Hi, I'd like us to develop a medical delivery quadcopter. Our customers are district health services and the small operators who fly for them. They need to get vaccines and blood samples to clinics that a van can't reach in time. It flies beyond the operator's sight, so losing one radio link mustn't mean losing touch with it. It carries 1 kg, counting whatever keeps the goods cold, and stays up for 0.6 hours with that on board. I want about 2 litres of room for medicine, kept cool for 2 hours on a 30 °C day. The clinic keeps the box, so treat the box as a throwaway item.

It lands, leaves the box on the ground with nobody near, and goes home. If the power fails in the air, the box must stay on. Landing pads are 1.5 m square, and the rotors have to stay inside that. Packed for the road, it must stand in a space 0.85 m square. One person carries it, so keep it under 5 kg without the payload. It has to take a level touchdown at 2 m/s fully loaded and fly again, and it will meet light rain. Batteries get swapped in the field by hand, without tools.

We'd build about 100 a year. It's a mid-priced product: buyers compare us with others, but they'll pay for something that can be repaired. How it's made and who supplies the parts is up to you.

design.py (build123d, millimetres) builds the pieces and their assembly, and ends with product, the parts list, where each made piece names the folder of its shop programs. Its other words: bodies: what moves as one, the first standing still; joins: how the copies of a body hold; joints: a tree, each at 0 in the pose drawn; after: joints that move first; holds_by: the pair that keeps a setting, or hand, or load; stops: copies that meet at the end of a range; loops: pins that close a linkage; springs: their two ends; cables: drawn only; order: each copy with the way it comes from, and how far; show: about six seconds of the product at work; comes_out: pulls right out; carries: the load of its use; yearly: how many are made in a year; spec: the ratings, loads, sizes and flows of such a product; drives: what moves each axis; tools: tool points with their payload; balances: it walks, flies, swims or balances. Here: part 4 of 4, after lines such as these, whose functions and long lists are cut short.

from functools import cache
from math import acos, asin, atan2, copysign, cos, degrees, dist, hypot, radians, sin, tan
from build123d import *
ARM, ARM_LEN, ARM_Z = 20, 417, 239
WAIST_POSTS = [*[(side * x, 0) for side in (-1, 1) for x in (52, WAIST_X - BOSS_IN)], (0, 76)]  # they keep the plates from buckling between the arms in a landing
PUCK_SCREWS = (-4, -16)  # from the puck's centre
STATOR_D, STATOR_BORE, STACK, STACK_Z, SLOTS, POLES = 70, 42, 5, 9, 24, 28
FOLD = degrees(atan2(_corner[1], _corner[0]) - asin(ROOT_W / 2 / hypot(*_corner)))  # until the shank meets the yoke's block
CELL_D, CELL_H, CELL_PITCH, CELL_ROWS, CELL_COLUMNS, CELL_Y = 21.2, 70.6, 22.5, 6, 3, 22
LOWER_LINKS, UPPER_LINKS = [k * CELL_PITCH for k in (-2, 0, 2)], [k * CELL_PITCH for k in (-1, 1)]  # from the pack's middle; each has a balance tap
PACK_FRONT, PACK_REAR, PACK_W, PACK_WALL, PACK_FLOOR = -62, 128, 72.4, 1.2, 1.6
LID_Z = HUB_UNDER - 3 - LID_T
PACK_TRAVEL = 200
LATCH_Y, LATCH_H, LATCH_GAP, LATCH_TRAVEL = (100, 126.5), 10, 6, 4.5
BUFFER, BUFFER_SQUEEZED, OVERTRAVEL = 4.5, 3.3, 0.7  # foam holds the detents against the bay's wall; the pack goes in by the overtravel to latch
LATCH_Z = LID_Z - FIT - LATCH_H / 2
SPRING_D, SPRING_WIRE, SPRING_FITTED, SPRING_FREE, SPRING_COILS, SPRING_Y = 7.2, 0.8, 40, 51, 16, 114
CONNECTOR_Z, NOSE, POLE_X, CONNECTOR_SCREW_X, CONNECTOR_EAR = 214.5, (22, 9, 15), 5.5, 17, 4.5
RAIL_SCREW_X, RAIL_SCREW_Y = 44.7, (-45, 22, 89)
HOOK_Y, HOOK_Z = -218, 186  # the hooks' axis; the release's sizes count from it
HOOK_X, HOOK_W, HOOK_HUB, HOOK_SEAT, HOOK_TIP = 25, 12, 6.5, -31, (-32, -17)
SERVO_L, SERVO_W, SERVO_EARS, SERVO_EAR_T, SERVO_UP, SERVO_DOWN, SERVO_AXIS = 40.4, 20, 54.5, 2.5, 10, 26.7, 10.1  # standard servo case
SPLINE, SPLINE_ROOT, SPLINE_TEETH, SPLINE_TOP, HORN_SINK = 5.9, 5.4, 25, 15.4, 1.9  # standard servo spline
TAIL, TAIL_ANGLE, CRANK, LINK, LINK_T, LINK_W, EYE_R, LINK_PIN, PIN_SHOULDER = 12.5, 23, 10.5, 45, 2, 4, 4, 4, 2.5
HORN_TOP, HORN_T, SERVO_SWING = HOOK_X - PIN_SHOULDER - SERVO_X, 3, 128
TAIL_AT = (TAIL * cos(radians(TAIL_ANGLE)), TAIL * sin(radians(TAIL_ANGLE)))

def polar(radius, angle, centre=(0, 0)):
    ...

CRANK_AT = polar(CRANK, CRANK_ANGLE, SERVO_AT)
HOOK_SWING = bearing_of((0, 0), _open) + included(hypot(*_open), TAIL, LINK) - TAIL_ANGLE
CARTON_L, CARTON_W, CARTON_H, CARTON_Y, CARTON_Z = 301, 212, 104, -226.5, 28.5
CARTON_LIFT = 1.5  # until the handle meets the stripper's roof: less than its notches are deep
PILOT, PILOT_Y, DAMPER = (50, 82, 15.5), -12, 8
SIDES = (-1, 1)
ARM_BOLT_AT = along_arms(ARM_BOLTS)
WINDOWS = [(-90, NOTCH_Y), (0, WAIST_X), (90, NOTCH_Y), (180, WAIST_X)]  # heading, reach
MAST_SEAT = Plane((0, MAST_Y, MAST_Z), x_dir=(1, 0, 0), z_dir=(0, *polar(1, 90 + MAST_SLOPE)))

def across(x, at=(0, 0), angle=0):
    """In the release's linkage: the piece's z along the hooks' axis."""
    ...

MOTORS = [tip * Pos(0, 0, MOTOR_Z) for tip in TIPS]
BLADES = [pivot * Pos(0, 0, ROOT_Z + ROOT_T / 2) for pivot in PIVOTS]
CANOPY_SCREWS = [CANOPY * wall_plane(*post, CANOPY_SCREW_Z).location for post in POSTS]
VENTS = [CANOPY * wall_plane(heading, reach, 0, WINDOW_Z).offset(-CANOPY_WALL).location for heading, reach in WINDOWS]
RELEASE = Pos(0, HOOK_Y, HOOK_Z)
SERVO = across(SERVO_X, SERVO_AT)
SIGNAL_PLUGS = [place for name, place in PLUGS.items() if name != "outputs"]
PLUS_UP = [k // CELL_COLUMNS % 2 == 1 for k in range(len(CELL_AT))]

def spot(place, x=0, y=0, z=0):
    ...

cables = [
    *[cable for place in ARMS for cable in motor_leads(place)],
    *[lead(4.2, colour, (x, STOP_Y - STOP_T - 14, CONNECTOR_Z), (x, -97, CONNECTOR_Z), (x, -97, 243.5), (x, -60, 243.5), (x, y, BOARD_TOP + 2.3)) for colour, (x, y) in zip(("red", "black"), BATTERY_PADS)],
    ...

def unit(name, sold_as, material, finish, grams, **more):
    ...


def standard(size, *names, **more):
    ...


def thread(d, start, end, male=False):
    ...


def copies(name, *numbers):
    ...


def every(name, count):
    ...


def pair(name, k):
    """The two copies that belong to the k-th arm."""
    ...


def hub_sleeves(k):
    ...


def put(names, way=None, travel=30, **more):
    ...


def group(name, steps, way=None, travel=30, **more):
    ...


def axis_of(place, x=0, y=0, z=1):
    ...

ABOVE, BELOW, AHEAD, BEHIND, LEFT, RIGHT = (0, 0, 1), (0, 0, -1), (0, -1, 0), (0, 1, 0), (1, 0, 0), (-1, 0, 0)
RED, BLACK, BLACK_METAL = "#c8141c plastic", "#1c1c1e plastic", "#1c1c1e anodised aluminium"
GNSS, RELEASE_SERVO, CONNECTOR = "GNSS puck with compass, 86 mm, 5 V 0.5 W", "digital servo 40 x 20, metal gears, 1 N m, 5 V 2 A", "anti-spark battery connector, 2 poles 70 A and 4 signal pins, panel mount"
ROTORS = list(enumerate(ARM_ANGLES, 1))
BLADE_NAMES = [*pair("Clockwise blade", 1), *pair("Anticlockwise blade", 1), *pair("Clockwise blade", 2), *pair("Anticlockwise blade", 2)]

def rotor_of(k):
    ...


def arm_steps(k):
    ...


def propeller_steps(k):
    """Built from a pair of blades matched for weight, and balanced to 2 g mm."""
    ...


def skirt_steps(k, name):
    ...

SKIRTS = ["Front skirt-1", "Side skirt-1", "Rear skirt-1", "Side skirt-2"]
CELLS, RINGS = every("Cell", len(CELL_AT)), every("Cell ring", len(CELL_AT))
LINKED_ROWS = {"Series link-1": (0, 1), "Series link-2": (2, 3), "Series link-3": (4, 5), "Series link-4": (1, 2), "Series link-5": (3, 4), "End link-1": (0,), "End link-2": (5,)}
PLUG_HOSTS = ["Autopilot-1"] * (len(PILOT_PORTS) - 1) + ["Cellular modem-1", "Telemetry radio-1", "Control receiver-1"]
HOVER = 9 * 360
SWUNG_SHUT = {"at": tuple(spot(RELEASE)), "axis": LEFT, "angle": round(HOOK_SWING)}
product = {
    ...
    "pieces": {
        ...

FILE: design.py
        **unit("Damper", "anti-vibration mount M3 8 x 8, stud and tapped hole", "silicone and brass", "blue rubber", 1, threads=[thread(3, (0, 0, 0), (0, 0, 4.5)), thread(3, (0, 0, DAMPER), (0, 0, DAMPER + 4.5), True)]),
        **unit("Cellular modem", "LTE modem for drones, 5 V 3 W", "aluminium", "grey paint", 18), **unit("Telemetry radio", "telemetry radio 865 MHz, 5 V 1 W", "aluminium", "grey paint", 14),
        **unit("Control receiver", "control receiver 2.4 GHz with chip antenna, 5 V 0.3 W", "ABS", BLACK, 4), **unit("Buzzer", "piezo buzzer 12 mm, 5 V 0.1 W", "ABS", BLACK, 2),
        **unit("Output plug", "JST GH connector plug, 7 poles", "PA6 and brass", "white plastic", 0.2),
        **unit("Signal plug", "JST GH connector plug, 6 poles", "PA6 and brass", "white plastic", 0.2), **unit("Rangefinder", "lidar rangefinder 8 m, 5 V 0.35 W", "ABS", BLACK, 5),
        **unit("Landing camera", "programmable machine-vision camera 26 x 26, 320 pixels over 60 degrees, I2C, 5 V 0.7 W", "ABS", BLACK, 6),
        **unit("GNSS base", GNSS, "ASA", BLACK, 11, threads=[thread(3, (0, y, 0), (0, y, 5.5)) for y in PUCK_SCREWS]), **unit("GNSS module", GNSS, "FR4 and ceramic", "green", 20), **unit("GNSS dome", GNSS, "ASA", "#28282a plastic", 10),
        **unit("Antenna board", "printed dipole antenna 18 x 74, 50 ohm, with coaxial lead", "FR4", "green", 2.5),
        **unit("Cell", "lithium-ion cell 21700, 3.6 V 5 Ah, 25 A", "nickel-plated steel", "#3c8c64 plastic", 68),
        **unit("Cell ring", "self-adhesive fish-paper insulating ring for 21700 cells, 20.5 x 10 x 0.4", "fish paper", "#4f7f72 card", 0.1),
        **unit("Protection board", "6S battery protection board for drones, conformally coated, 70 A, with 100 A fuse, cut-off on charge only, balancer, thermistor and CAN", "FR4", "green", 15),
        **unit("Battery socket", f"socket of {CONNECTOR}", "PA6 and brass", "yellow plastic", 8),
        **unit("Battery plug", f"plug of {CONNECTOR}", "PA6 and brass", "yellow plastic", 9, threads=[thread(3, (side * CONNECTOR_SCREW_X, 0, 0), (side * CONNECTOR_SCREW_X, 0, CONNECTOR_EAR)) for side in SIDES]),
        **unit("Servo case", RELEASE_SERVO, "pa6, glass-filled", "black plastic", 53),
        **unit("Servo output", RELEASE_SERVO, "brass", "brass", 1.2, threads=[thread(3, (0, 0, SPLINE_TOP), (0, 0, SPLINE_TOP - 5))]),
        **unit("Servo crank", "aluminium arm for a 25-tooth spline, tapped M3", "aluminium", "aluminium", 1.6, threads=[thread(3, (CRANK, 0, HORN_TOP), (CRANK, 0, HORN_TOP - HORN_T))]),
        **unit("Link pin", "shoulder screw 4 x 2.5, M3", "stainless steel", "stainless steel", 1.1, threads=[thread(3, (0, 0, 0), (0, 0, -HORN_T), True)]),
        **unit("Hook bush", "flanged plain bush 6 x 8 x 6, flange 12, plastic", "acetal (POM)", "grey plastic", 0.3),
        **unit("Hook pad", "self-adhesive neoprene pad 6 x 5, 6.5 thick, 30 Shore A", "rubber", "black rubber", 0.25),
        **unit("Grommet", "rubber grommet for a 13 mm hole, 13 x 10, 1 mm panel", "rubber", "black rubber", 0.7),
        **unit("Vent membrane", "self-adhesive waterproof vent membrane 38 x 18, on a polyester backing", "polyester fabric", "black plastic", 0.1, flexible=True),
        **unit("Wall membrane", "self-adhesive waterproof vent membrane 38 x 16, on a polyester backing", "polyester fabric", "black plastic", 0.1, flexible=True),
        **unit("Blade wave washer", "light wave washer 6.2 x 12, strip 0.2, free height 1.2, 40 N at a height of 0.5", "stainless spring steel", "stainless steel", 0.15, flexible=True),
        **unit("Blade washer", "PTFE thrust washer 6.2 x 12 x 0.5", "PTFE", "white plastic", 0.09),
        **unit("Blade bush", "wrapped composite bush 6 x 8 x 6", "mild steel strip with sintered bronze and PTFE lining", "tin-plated steel", 0.99),
        **unit("Sealing washer", "EPDM washer M3, 3.2 x 6 x 1.5", "rubber EPDM", "black rubber", 0.04),
        **unit("Hub sleeve", "aluminium round spacer M4 x 19, plain, outside 7", "aluminium", "aluminium", 1.2), **unit("Motor sleeve", "aluminium round spacer M3 x 19, plain, outside 6", "aluminium", "aluminium", 1),
        **unit("Waist post", "hexagon standoff M3 x 20, female-female, 5.5 across flats, aluminium", "aluminium", "aluminium", 1.1, threads=[thread(3, (0, 0, end), (0, 0, ARM / 2)) for end in (0, ARM)]),
        **unit("Carrier post", "hexagon standoff M4 x 20, female-female, 7 across flats, aluminium", "aluminium", "aluminium", 1.7, threads=[thread(4, (0, 0, end), (0, 0, ARM / 2)) for end in (0, ARM)]),
        **unit("Carrier spacer", "aluminium round spacer M4 x 5, plain, outside 8", "aluminium", "aluminium", 0.5), **unit("Hook spacer", "nylon round spacer M6 x 10, plain, outside 12", "PA6", "white plastic", 0.9),
        **unit("Arming button", "push button 7 mm, momentary, sealed, 5 V 0.1 A", "PA6 and brass", BLACK, 2.5, threads=[thread(7, (0, 0, 0), (0, 0, 5), True)]),
        **unit("Button nut", "panel nut M7 x 0.75, 10 across flats", "brass", "nickel", 0.7, threads=[thread(7, (0, 0, 0), (0, 0, 1.8))]),
        **unit("Liner", "insulated shipper of expanded polystyrene, 20 g a litre, walls 20, 2.5 litres", "expanded polystyrene", "white plastic", 49), **unit("Liner lid", "plug lid of an insulated shipper, expanded polystyrene, 20 thick", "expanded polystyrene", "white plastic", 24),
        **unit("Cold pack", "gel cold pack 160 x 110, 250 g", "gel in PE film", "blue plastic", 250, prop=True),  # part of the payload

        # Medium threadlocker goes only on the screws of motors, leg sockets, propellers, posts and carrier, which touch nothing but metal.
        # It cracks ASA, so every other screw in a metal thread has a dry nylon patch.
        **standard("CLINCH M3", "Plate nut"), **standard("STANDOFF M3x6", "Board standoff"), **standard("STANDOFF M3x10", "Deck standoff"), **standard("INSERT M3x4", "Skirt insert", "Chassis insert"),
        **standard("STUD M4x30", "Arm stud"), **standard("ISO10511 M4", "Arm nut", finish="blackened steel"),
        **standard("ISO7380 M4x8", "Carrier post screw"), **standard("ISO7380 M4x16", "Carrier bolt"),
        **standard("ISO4762 M3x30", "Motor screw", "Socket screw", finish="blackened steel"), **standard("ISO4026 M3x4", "Leg set screw", "Hook set screw", finish="blackened steel"),
        **standard("ISO7380 M3x5", "Damper screw"), **standard("ISO10642 M3x6", "Plug screw"), **standard("ISO7380 M3x6", "Canopy screw", "Controller screw", "Stop screw", "Crank screw", "Board screw", "Deck screw", "Waist post screw", finish="blackened steel"),
        **standard("ISO7380 M3x8", "GNSS screw", "Blade bolt", finish="blackened steel"), **standard("ISO10642 M3x8", "Bay screw", finish="blackened steel"), **standard("ISO7380 M3x10", "Release screw", finish="blackened steel"),
        **standard("ISO7380 M3x12", "Rail screw"), **standard("ISO7380 M3x20", "Propeller screw", finish="blackened steel"),
        **standard("TAPPING 2.9x9.5", "Skirt screw", "Servo screw", "Stripper screw"), **standard("TAPPING 2.9x13", "Mast screw", "Lid screw"), **standard("TAPPING 2.2x6.5", "Rangefinder screw", "Camera screw"), **standard("TAPPING 2.2x9.5", "Antenna screw"),
    },
    "bodies": {
        "frame": ["Lower plate-1"],
        **{f"{name} rotor": [*rotor_of(k), f"Propeller yoke-{k}", f"Propeller cap-{k}", *[c for piece in ("Propeller screw", "Blade pin", "Blade washer", "Blade wave washer", "Blade bolt") for c in pair(piece, k)], *pair("Blade washer", k + 4)] for k, name in ROTORS},
        **{f"blade {k}": [name, f"Blade bush-{k}"] for k, name in enumerate(BLADE_NAMES, 1)},
        "pack": ["Pack tub-1", "Pack lid-1", *every("Lid screw", 4), *CELLS, *RINGS, *every("Cell holder", 2), *LINKED_ROWS, "Barrier sheet-1", "Floor barrier-1", *every("Cell pad", 4), "Protection board-1", "Battery socket-1", "Latch spring-1"],
        "left latch": ["Latch button-1"], "right latch": ["Latch button-2"],
        "crank": ["Servo output-1", "Servo crank-1", "Crank screw-1", "Link pin-1"], "link": ["Release link-1"],
        "hooks": ["Hook shaft-1", *every("Cargo hook", 2), *every("Hook set screw", 2), *every("Hook spacer", 2), "Link pin-2"],
        "carton": ["Carton wrap-1", *every("Carton end", 2), "Liner-1", "Liner lid-1", "Cold pack-1"],
    },
    "joins": [
        *[[name, "Lower plate-1", "press"] for name in every("Plate nut", 14) + every("Board standoff", 4) + every("Arm stud", len(ARM_BOLT_AT))], *[[name, "Upper plate-1", "press"] for name in every("Deck standoff", 4)],
        *[[name, f"Arm-{k}", "glue"] for k, _ in ROTORS for name in hub_sleeves(k) + pair("Motor sleeve", k)], *[[name, "Cargo carrier-1", "glue"] for name in every("Carrier spacer", 4)],
        *[[name, "Lower plate-1", "glue"] for name in every("Ear ledge", 4)],
        *[[name, f"Propeller yoke-{k}", "press"] for k, _ in ROTORS for name in pair("Blade pin", k)], *[[f"Blade bush-{k}", name, "press"] for k, name in enumerate(BLADE_NAMES, 1)],
        *[[f"{piece}-{k}", f"Arm-{k}", "glue"] for piece in ("Arm doubler", "Arm bush", "Tip cap") for k, _ in ROTORS],  # with structural epoxy
        *[[f"{piece}-{k}", f"Leg-{k}", kind] for piece, kind in (("Leg plug", "glue"), ("Foot", "press")) for k, _ in ROTORS],
        *[[name, skirt_name, "press"] for k, skirt_name in enumerate(SKIRTS, 1) for name in pair("Skirt insert", k)], *[[name, "Release chassis-1", "press"] for name in every("Chassis insert", 3) + every("Hook bush", 2)],  # the knurled inserts are melted in
        *[[name, "Canopy-1", "glue"] for name in every("Vent", 4) + every("Antenna backing", 2) + ["Vent membrane-1"]], *[[f"Antenna board-{k}", f"Antenna blade-{k}", "glue"] for k in (1, 2)],
        *[[name, "Deck-1", "glue"] for name in ("Cellular modem-1", "Telemetry radio-1", "Control receiver-1", "Buzzer-1")],  # on foam tape
        *[[f"Signal plug-{k}", host, "press"] for k, host in enumerate(PLUG_HOSTS, 1)], ["Output plug-1", "Autopilot-1", "press"],  # each is held by its own latch
        *[[f"{piece}-{k}", f"Speed controller-{k}", "press"] for piece in ("Motor plug", "Controller plug") for k, _ in ROTORS],  # by their sprung contacts
        *[[ring_name, name, "glue"] for ring_name, name in zip(RINGS, CELLS)], *[["Floor barrier-1" if k < len(LOWER_LINKS) else "Barrier sheet-1", name, "glue"] for k, name in enumerate(LINKED_ROWS)],  # self-adhesive
        ["Pack buffer-1", "Pack stop-1", "glue"], *[[name, "Stripper-1", "glue"] for name in every("Hook pad", 2)], *[[f"Wall membrane-{k}", f"Vent-{k}", "glue"] for k, _ in enumerate(VENTS, 1)],  # self-adhesive
        *[[name, holder_name, "glue"] for name in CELLS for holder_name in every("Cell holder", 2)],
        *[[name, CELLS[row * CELL_COLUMNS + column], "weld"] for name, rows in LINKED_ROWS.items() for row in rows for column in range(CELL_COLUMNS)],
        *[[f"Cell pad-{k}", "Pack tub-1" if k < 3 else "Pack lid-1", "glue"] for k in (1, 2, 3, 4)], ["Protection board-1", "Pack tub-1", "glue"],
        *[[name, "Carton wrap-1", kind] for name in every("Carton end", 2) for kind in ("glue", "snap")],  # the tabs are glued, and the flaps snap over the handle's ears
        ["Cold pack-1", "Liner-1", "rests"], ["Liner lid-1", "Liner-1", "rests"],
    ],
    "joints": [
        *[{"name": f"{name} rotor", "type": "hinge", "on": "frame", "moves": f"{name} rotor", "at": spot(MOTORS[k - 1], z=STACK_Z), "axis": ABOVE} for k, name in ROTORS],
        *[{"name": f"blade {k} fold", "type": "hinge", "on": f"{ROTORS[(k - 1) // 2][1]} rotor", "moves": f"blade {k}", "at": spot(place), "axis": ABOVE, "range": [-FOLD, FOLD],
           "holds_by": [f"Blade washer-{k}", BLADE_NAMES[k - 1]]} for k, place in enumerate(BLADES, 1)],
        {"name": "release servo", "type": "hinge", "on": "frame", "moves": "crank", "at": spot(SERVO, z=SERVO_UP), "axis": LEFT, "range": [0, SERVO_SWING]},
        {"name": "crank pin", "type": "hinge", "on": "crank", "moves": "link", "at": spot(across(HOOK_X - PIN_SHOULDER / 2, CRANK_AT)), "axis": LEFT},
        {"name": "cargo hooks", "type": "hinge", "on": "frame", "moves": "hooks", "at": spot(RELEASE), "axis": LEFT, "range": [-0.5, HOOK_SWING + 0.2]},
        {"name": "carton drop", "type": "slide", "on": "frame", "moves": "carton", "at": (0, CARTON_Y, HOOK_Z + HOOK_SEAT), "axis": BELOW, "range": [-CARTON_LIFT, CARTON_Z],
         "after": {"release servo": SERVO_SWING}, "comes_out": True, "holds_by": "load"},  # the stripper holds its handle back as the hooks open, and it falls free
        {"name": "battery slide", "type": "slide", "on": "frame", "moves": "pack", "at": (0, RAIL_SCREW_Y[1], LID_Z), "axis": BEHIND, "range": [-OVERTRAVEL, PACK_TRAVEL],
         "after": {"left latch": LATCH_TRAVEL, "right latch": LATCH_TRAVEL}, "comes_out": True},
        *[{"name": name, "type": "slide", "on": "pack", "moves": name, "at": (-way[0] * PACK_W / 4, SPRING_Y, LATCH_Z), "axis": way, "range": [0, LATCH_TRAVEL]} for name, way in (("left latch", RIGHT), ("right latch", LEFT))],
    ],
    "loops": [{"between": ["link", "hooks"], "at": spot(across(HOOK_X - PIN_SHOULDER / 2, TAIL_AT)), "axis": LEFT}],
    "stops": [
        {"joint": "release servo", "at": 0, "between": ["Servo crank-1", "Release chassis-1"]},
        {"joint": "carton drop", "at": -CARTON_LIFT, "between": ["Carton wrap-1", "Stripper-1"]},
        {"joint": "battery slide", "at": -OVERTRAVEL, "between": ["Pack lid-1", "Pack stop-1"]},
        *[{"joint": name, "at": at, "between": [f"Latch button-{k}", "Pack tub-1"]} for k, name in ((1, "left latch"), (2, "right latch")) for at in (0, LATCH_TRAVEL)],
        *[{"joint": f"blade {k} fold", "at": side * FOLD, "between": [name, f"Propeller yoke-{(k + 1) // 2}"]} for k, name in enumerate(BLADE_NAMES, 1) for side in SIDES],
    ],
    "springs": [{"copy": "Latch spring-1", "from": ["right latch", (-SPRING_FITTED / 2, SPRING_Y, LATCH_Z)], "to": ["left latch", (SPRING_FITTED / 2, SPRING_Y, LATCH_Z)]}],
    "drives": [
        *[{"joint": f"{name} rotor", "by": [f"Motor stator-{k}", f"Motor magnets-{k}"], "rated": 0.45, "peak": 0.7, "speed": 3600 * 6} for k, name in ROTORS],
        {"joint": "release servo", "by": ["Servo case-1", "Servo output-1"], "rated": 0.33, "peak": 1, "speed": 350},
    ],
    "tools": [{"on": "Cargo hook-2", "at": (0, CARTON_Y, HOOK_Z + HOOK_SEAT), "payload_kg": 1}],
    "balances": True,  # it flies; with the carton ahead of the hub, the front rotors carry 58 % in a hover
    "carries": [{"on": every("Cargo hook", 2), "newtons": 24}],  # payload and carton, at full thrust
    # Rails. Pack: 21.6 V (25.2 full), 70 A, through its 100 A fuse, the anti-spark connector and two 12 AWG leads to the power board's shunts. Its cut-off acts on charging only.
    #   Motor rail: 21.6 V, by 14 AWG tails and plugs to four 40 A controllers; three 16 AWG phases (18 A peak) run from each one's other plug inside its arm.
    #   Each controller limits its phase current to 17 A, or 0.7 N m, at any throttle: 315 W a motor, and 65 A in all from a pack that has sagged to 19.8 V.
    #   Avionics rail: 5 V 3 A converter, by the power lead to the autopilot, which feeds GNSS, rangefinder, radio, receiver, buzzer and arming button by their own leads. The landing camera shares the rangefinder's lead and I2C bus.
    #   Auxiliary rail: 5 V 3 A converter, to the release servo (2 A stalled) and the cellular modem.
    # Signals. The autopilot's output lead reaches the power board, which passes one pulse to each controller and to the servo. The motors commutate by back-EMF and brake electrically.
    #   The protection board reads every cell row and its thermistor, and reports by CAN through the connector's signal pins; on a low cell the autopilot lands. Coaxial leads join modem and radio to the antennas.
    # Stop. The arming button and the radio's kill command remove the pulses, and the controllers stop; pulling the pack isolates everything. The hooks stay shut without power.
    "cables": cables,
    "order": [
        put("Lower plate-1"), put(every("Plate nut", 14), ABOVE), put(every("Board standoff", 4) + every("Arm stud", len(ARM_BOLT_AT)), BELOW, 40),
        put(every("Thermal pad", 4), ABOVE), put(every("Speed controller", 4), ABOVE), put(every("Controller screw", 8), BELOW),
        put("Power board-1", ABOVE), put(every("Board screw", 4), ABOVE),
        *[step for k, _ in ROTORS for step in arm_steps(k)],
        *[put(copies(piece, *numbers), way, 8) for piece in ("Motor plug", "Controller plug") for numbers, way in (((1, 3), LEFT), ((2, 4), RIGHT))],
        *group("upper plate", [
            put("Upper plate-1"), put(every("Deck standoff", 4), BELOW), put(every("Waist post", len(WAIST_POSTS)) + every("Carrier post", 4), BELOW),
            put(every("Waist post screw", len(WAIST_POSTS)) + every("Carrier post screw", 4), ABOVE)], ABOVE, 60),
        put(every("Arm nut", len(ARM_BOLT_AT)), ABOVE), put(every("Waist post screw", 2 * len(WAIST_POSTS))[len(WAIST_POSTS):], BELOW),
        *group("carrier", [put("Cargo carrier-1"), put(every("Carrier spacer", 4), ABOVE)], BELOW), put(every("Carrier bolt", 4), BELOW),
        put("Pack stop-1", BELOW), put(every("Stop screw", 2), BELOW), put("Battery plug-1", BELOW), put(every("Plug screw", 2), BEHIND, 10), put("Pack buffer-1", BEHIND, 10),
        put(every("Battery rail", 2), BELOW), put(every("Rail screw", 6), BELOW),
        *[step for k, name in enumerate(SKIRTS, 1) for step in skirt_steps(k, name)], put(every("Skirt screw", 8), ABOVE), put(every("Ear ledge", 4), BELOW),
        *group("release", [
            put("Release chassis-1"), put(every("Chassis insert", 3), ABOVE), put("Stripper-1", BELOW), put(every("Stripper screw", 2), ABOVE, 50), put(every("Hook pad", 2), BEHIND, 10), put("Hook bush-1", RIGHT), put("Hook bush-2", LEFT),
            put(["Servo case-1", "Servo output-1"], ABOVE, 50), put(every("Servo screw", 4), LEFT, 12), put("Servo crank-1", LEFT), put("Crank screw-1", LEFT),
            put("Hook shaft-1", LEFT, 80), put("Hook spacer-1", RIGHT), put("Hook spacer-2", LEFT),
            *group("carton", [  # in use it is packed through its two creased lids, and offered up to the finished aircraft while the servo holds the hooks open
                put("Carton wrap-1"), put("Carton end-2", RIGHT, 40),
                *group("liner", [put("Liner-1"), put("Cold pack-1", ABOVE, 100), put("Liner lid-1", ABOVE)], LEFT, CARTON_L), put("Carton end-1", LEFT, 40)], BELOW),
            put("Cargo hook-1", RIGHT, turn=SWUNG_SHUT), *group("driven hook", [put("Cargo hook-2"), put("Release link-1", RIGHT), put("Link pin-2", RIGHT)], LEFT, turn=SWUNG_SHUT),
            put(every("Hook set screw", 2), AHEAD), put("Link pin-1", LEFT), put("Release box-1", ABOVE, 50)], BELOW, 60), put(every("Release screw", 3), ABOVE),
        *group("deck", [
            put("Autopilot-1"), put(every("Damper", 4), BELOW), put("Deck-1", BELOW), put(every("Damper screw", 4), BELOW),
            put(["Cellular modem-1", "Telemetry radio-1", "Control receiver-1", "Buzzer-1"], ABOVE), put("Output plug-1", AHEAD, 8),
            *[put([f"Signal plug-{k}" for k, place in enumerate(SIGNAL_PLUGS, 1) if axis_of(place)[1] * way[1] > 0], way, 8) for way in (AHEAD, BEHIND)]], ABOVE, 50), put(every("Deck screw", 4), ABOVE),
        *group("pack", [  # in use it slides in last, its catches riding over the bay's doorway on their ramps
            put("Pack tub-1"), put(copies("Cell pad", 1, 2), ABOVE, 90), put("Protection board-1", ABOVE, 90),
            *group("cells", [
                put("Cell holder-1"), put(CELLS, ABOVE), put("Cell holder-2", ABOVE), *[put([name for name, up in zip(RINGS, PLUS_UP) if up == (way == ABOVE)], way) for way in (BELOW, ABOVE)],
                put(list(LINKED_ROWS)[:3], BELOW), put(list(LINKED_ROWS)[3:], ABOVE), put("Floor barrier-1", BELOW), put("Barrier sheet-1", ABOVE)], ABOVE, 90),
            put("Battery socket-1", ABOVE), *group("latch", [put("Latch button-1"), put("Latch spring-1", RIGHT), put("Latch button-2", RIGHT)], ABOVE),
            *group("lid", [put("Pack lid-1"), put(copies("Cell pad", 3, 4), BELOW)], ABOVE), put(every("Lid screw", 4), ABOVE)], BEHIND, PACK_TRAVEL + 20),
        *group("bay", [put("Battery bay-1"), put("Rangefinder-1", ABOVE, 100), put("Landing camera-1", ABOVE, 100), put(every("Rangefinder screw", 2) + every("Camera screw", 2), ABOVE, 100), put("Arming button-1", LEFT, 15), put("Button nut-1", RIGHT)], BELOW, 110), put(every("Bay screw", 6), BELOW),
        put("Gasket-1", ABOVE, 50),

        *group("canopy", [
            put("Canopy-1"), *[put(f"{name}-{k}", (*polar(-1, heading), 0), 10) for k, (heading, _) in enumerate(WINDOWS, 1) for name in ("Vent", "Wall membrane")],
            put(every("Antenna backing", 2) + ["Vent membrane-1"], BELOW), put("Mast brace-1", tuple(-MAST_SEAT.z_dir), 40), put("Mast gasket-1", tuple(MAST_SEAT.z_dir)), put(every("Antenna gasket", 2), ABOVE),
            *group("mast", [put("Mast-1"), put(["GNSS base-1", "GNSS module-1", "GNSS dome-1"], ABOVE), put(every("GNSS screw", 2), BELOW, 12)], tuple(MAST_SEAT.z_dir)), put(every("Mast screw", 2), tuple(-MAST_SEAT.z_dir)),
            *[step for k in (1, 2) for step in group(f"antenna {k}", [put(f"Antenna blade-{k}"), put(f"Antenna board-{k}", BELOW, 80)], ABOVE)], put(every("Antenna screw", 4), BELOW)], ABOVE, 70),
        *[put(f"{name}-{k}", axis_of(place), 12) for k, place in enumerate(CANOPY_SCREWS, 1) for name in ("Sealing washer", "Canopy screw")],
        *[step for k, _ in ROTORS for step in propeller_steps(k)],
    ],
    "show": [
        {"move": {f"{name} rotor": (-1) ** k * HOVER for k, name in ROTORS}, "seconds": 3},
        {"move": {"release servo": SERVO_SWING}, "seconds": 0.8},
        {"move": {"carton drop": CARTON_Z}, "seconds": 0.5},
        {"move": {f"{name} rotor": (-1) ** k * 2 * HOVER for k, name in ROTORS}, "seconds": 2.2},
    ],
    "spec": {
        "grams": 3930,
        "volts": 21.6, "watts": 450, "run_hours": 0.6,
        "loads": [
            *[{"on": f"Motor base-{k}", "newtons": 27, "way": ABOVE} for k, _ in ROTORS],  # full thrust, twice the loaded weight
            *[{"on": f"Foot-{k}", "newtons": 320, "way": ABOVE} for k, _ in ROTORS],  # a level touchdown at 2 m/s, loaded: 180 MPa at an arm's outer stud, where it yields at 240
        ],
    },
}
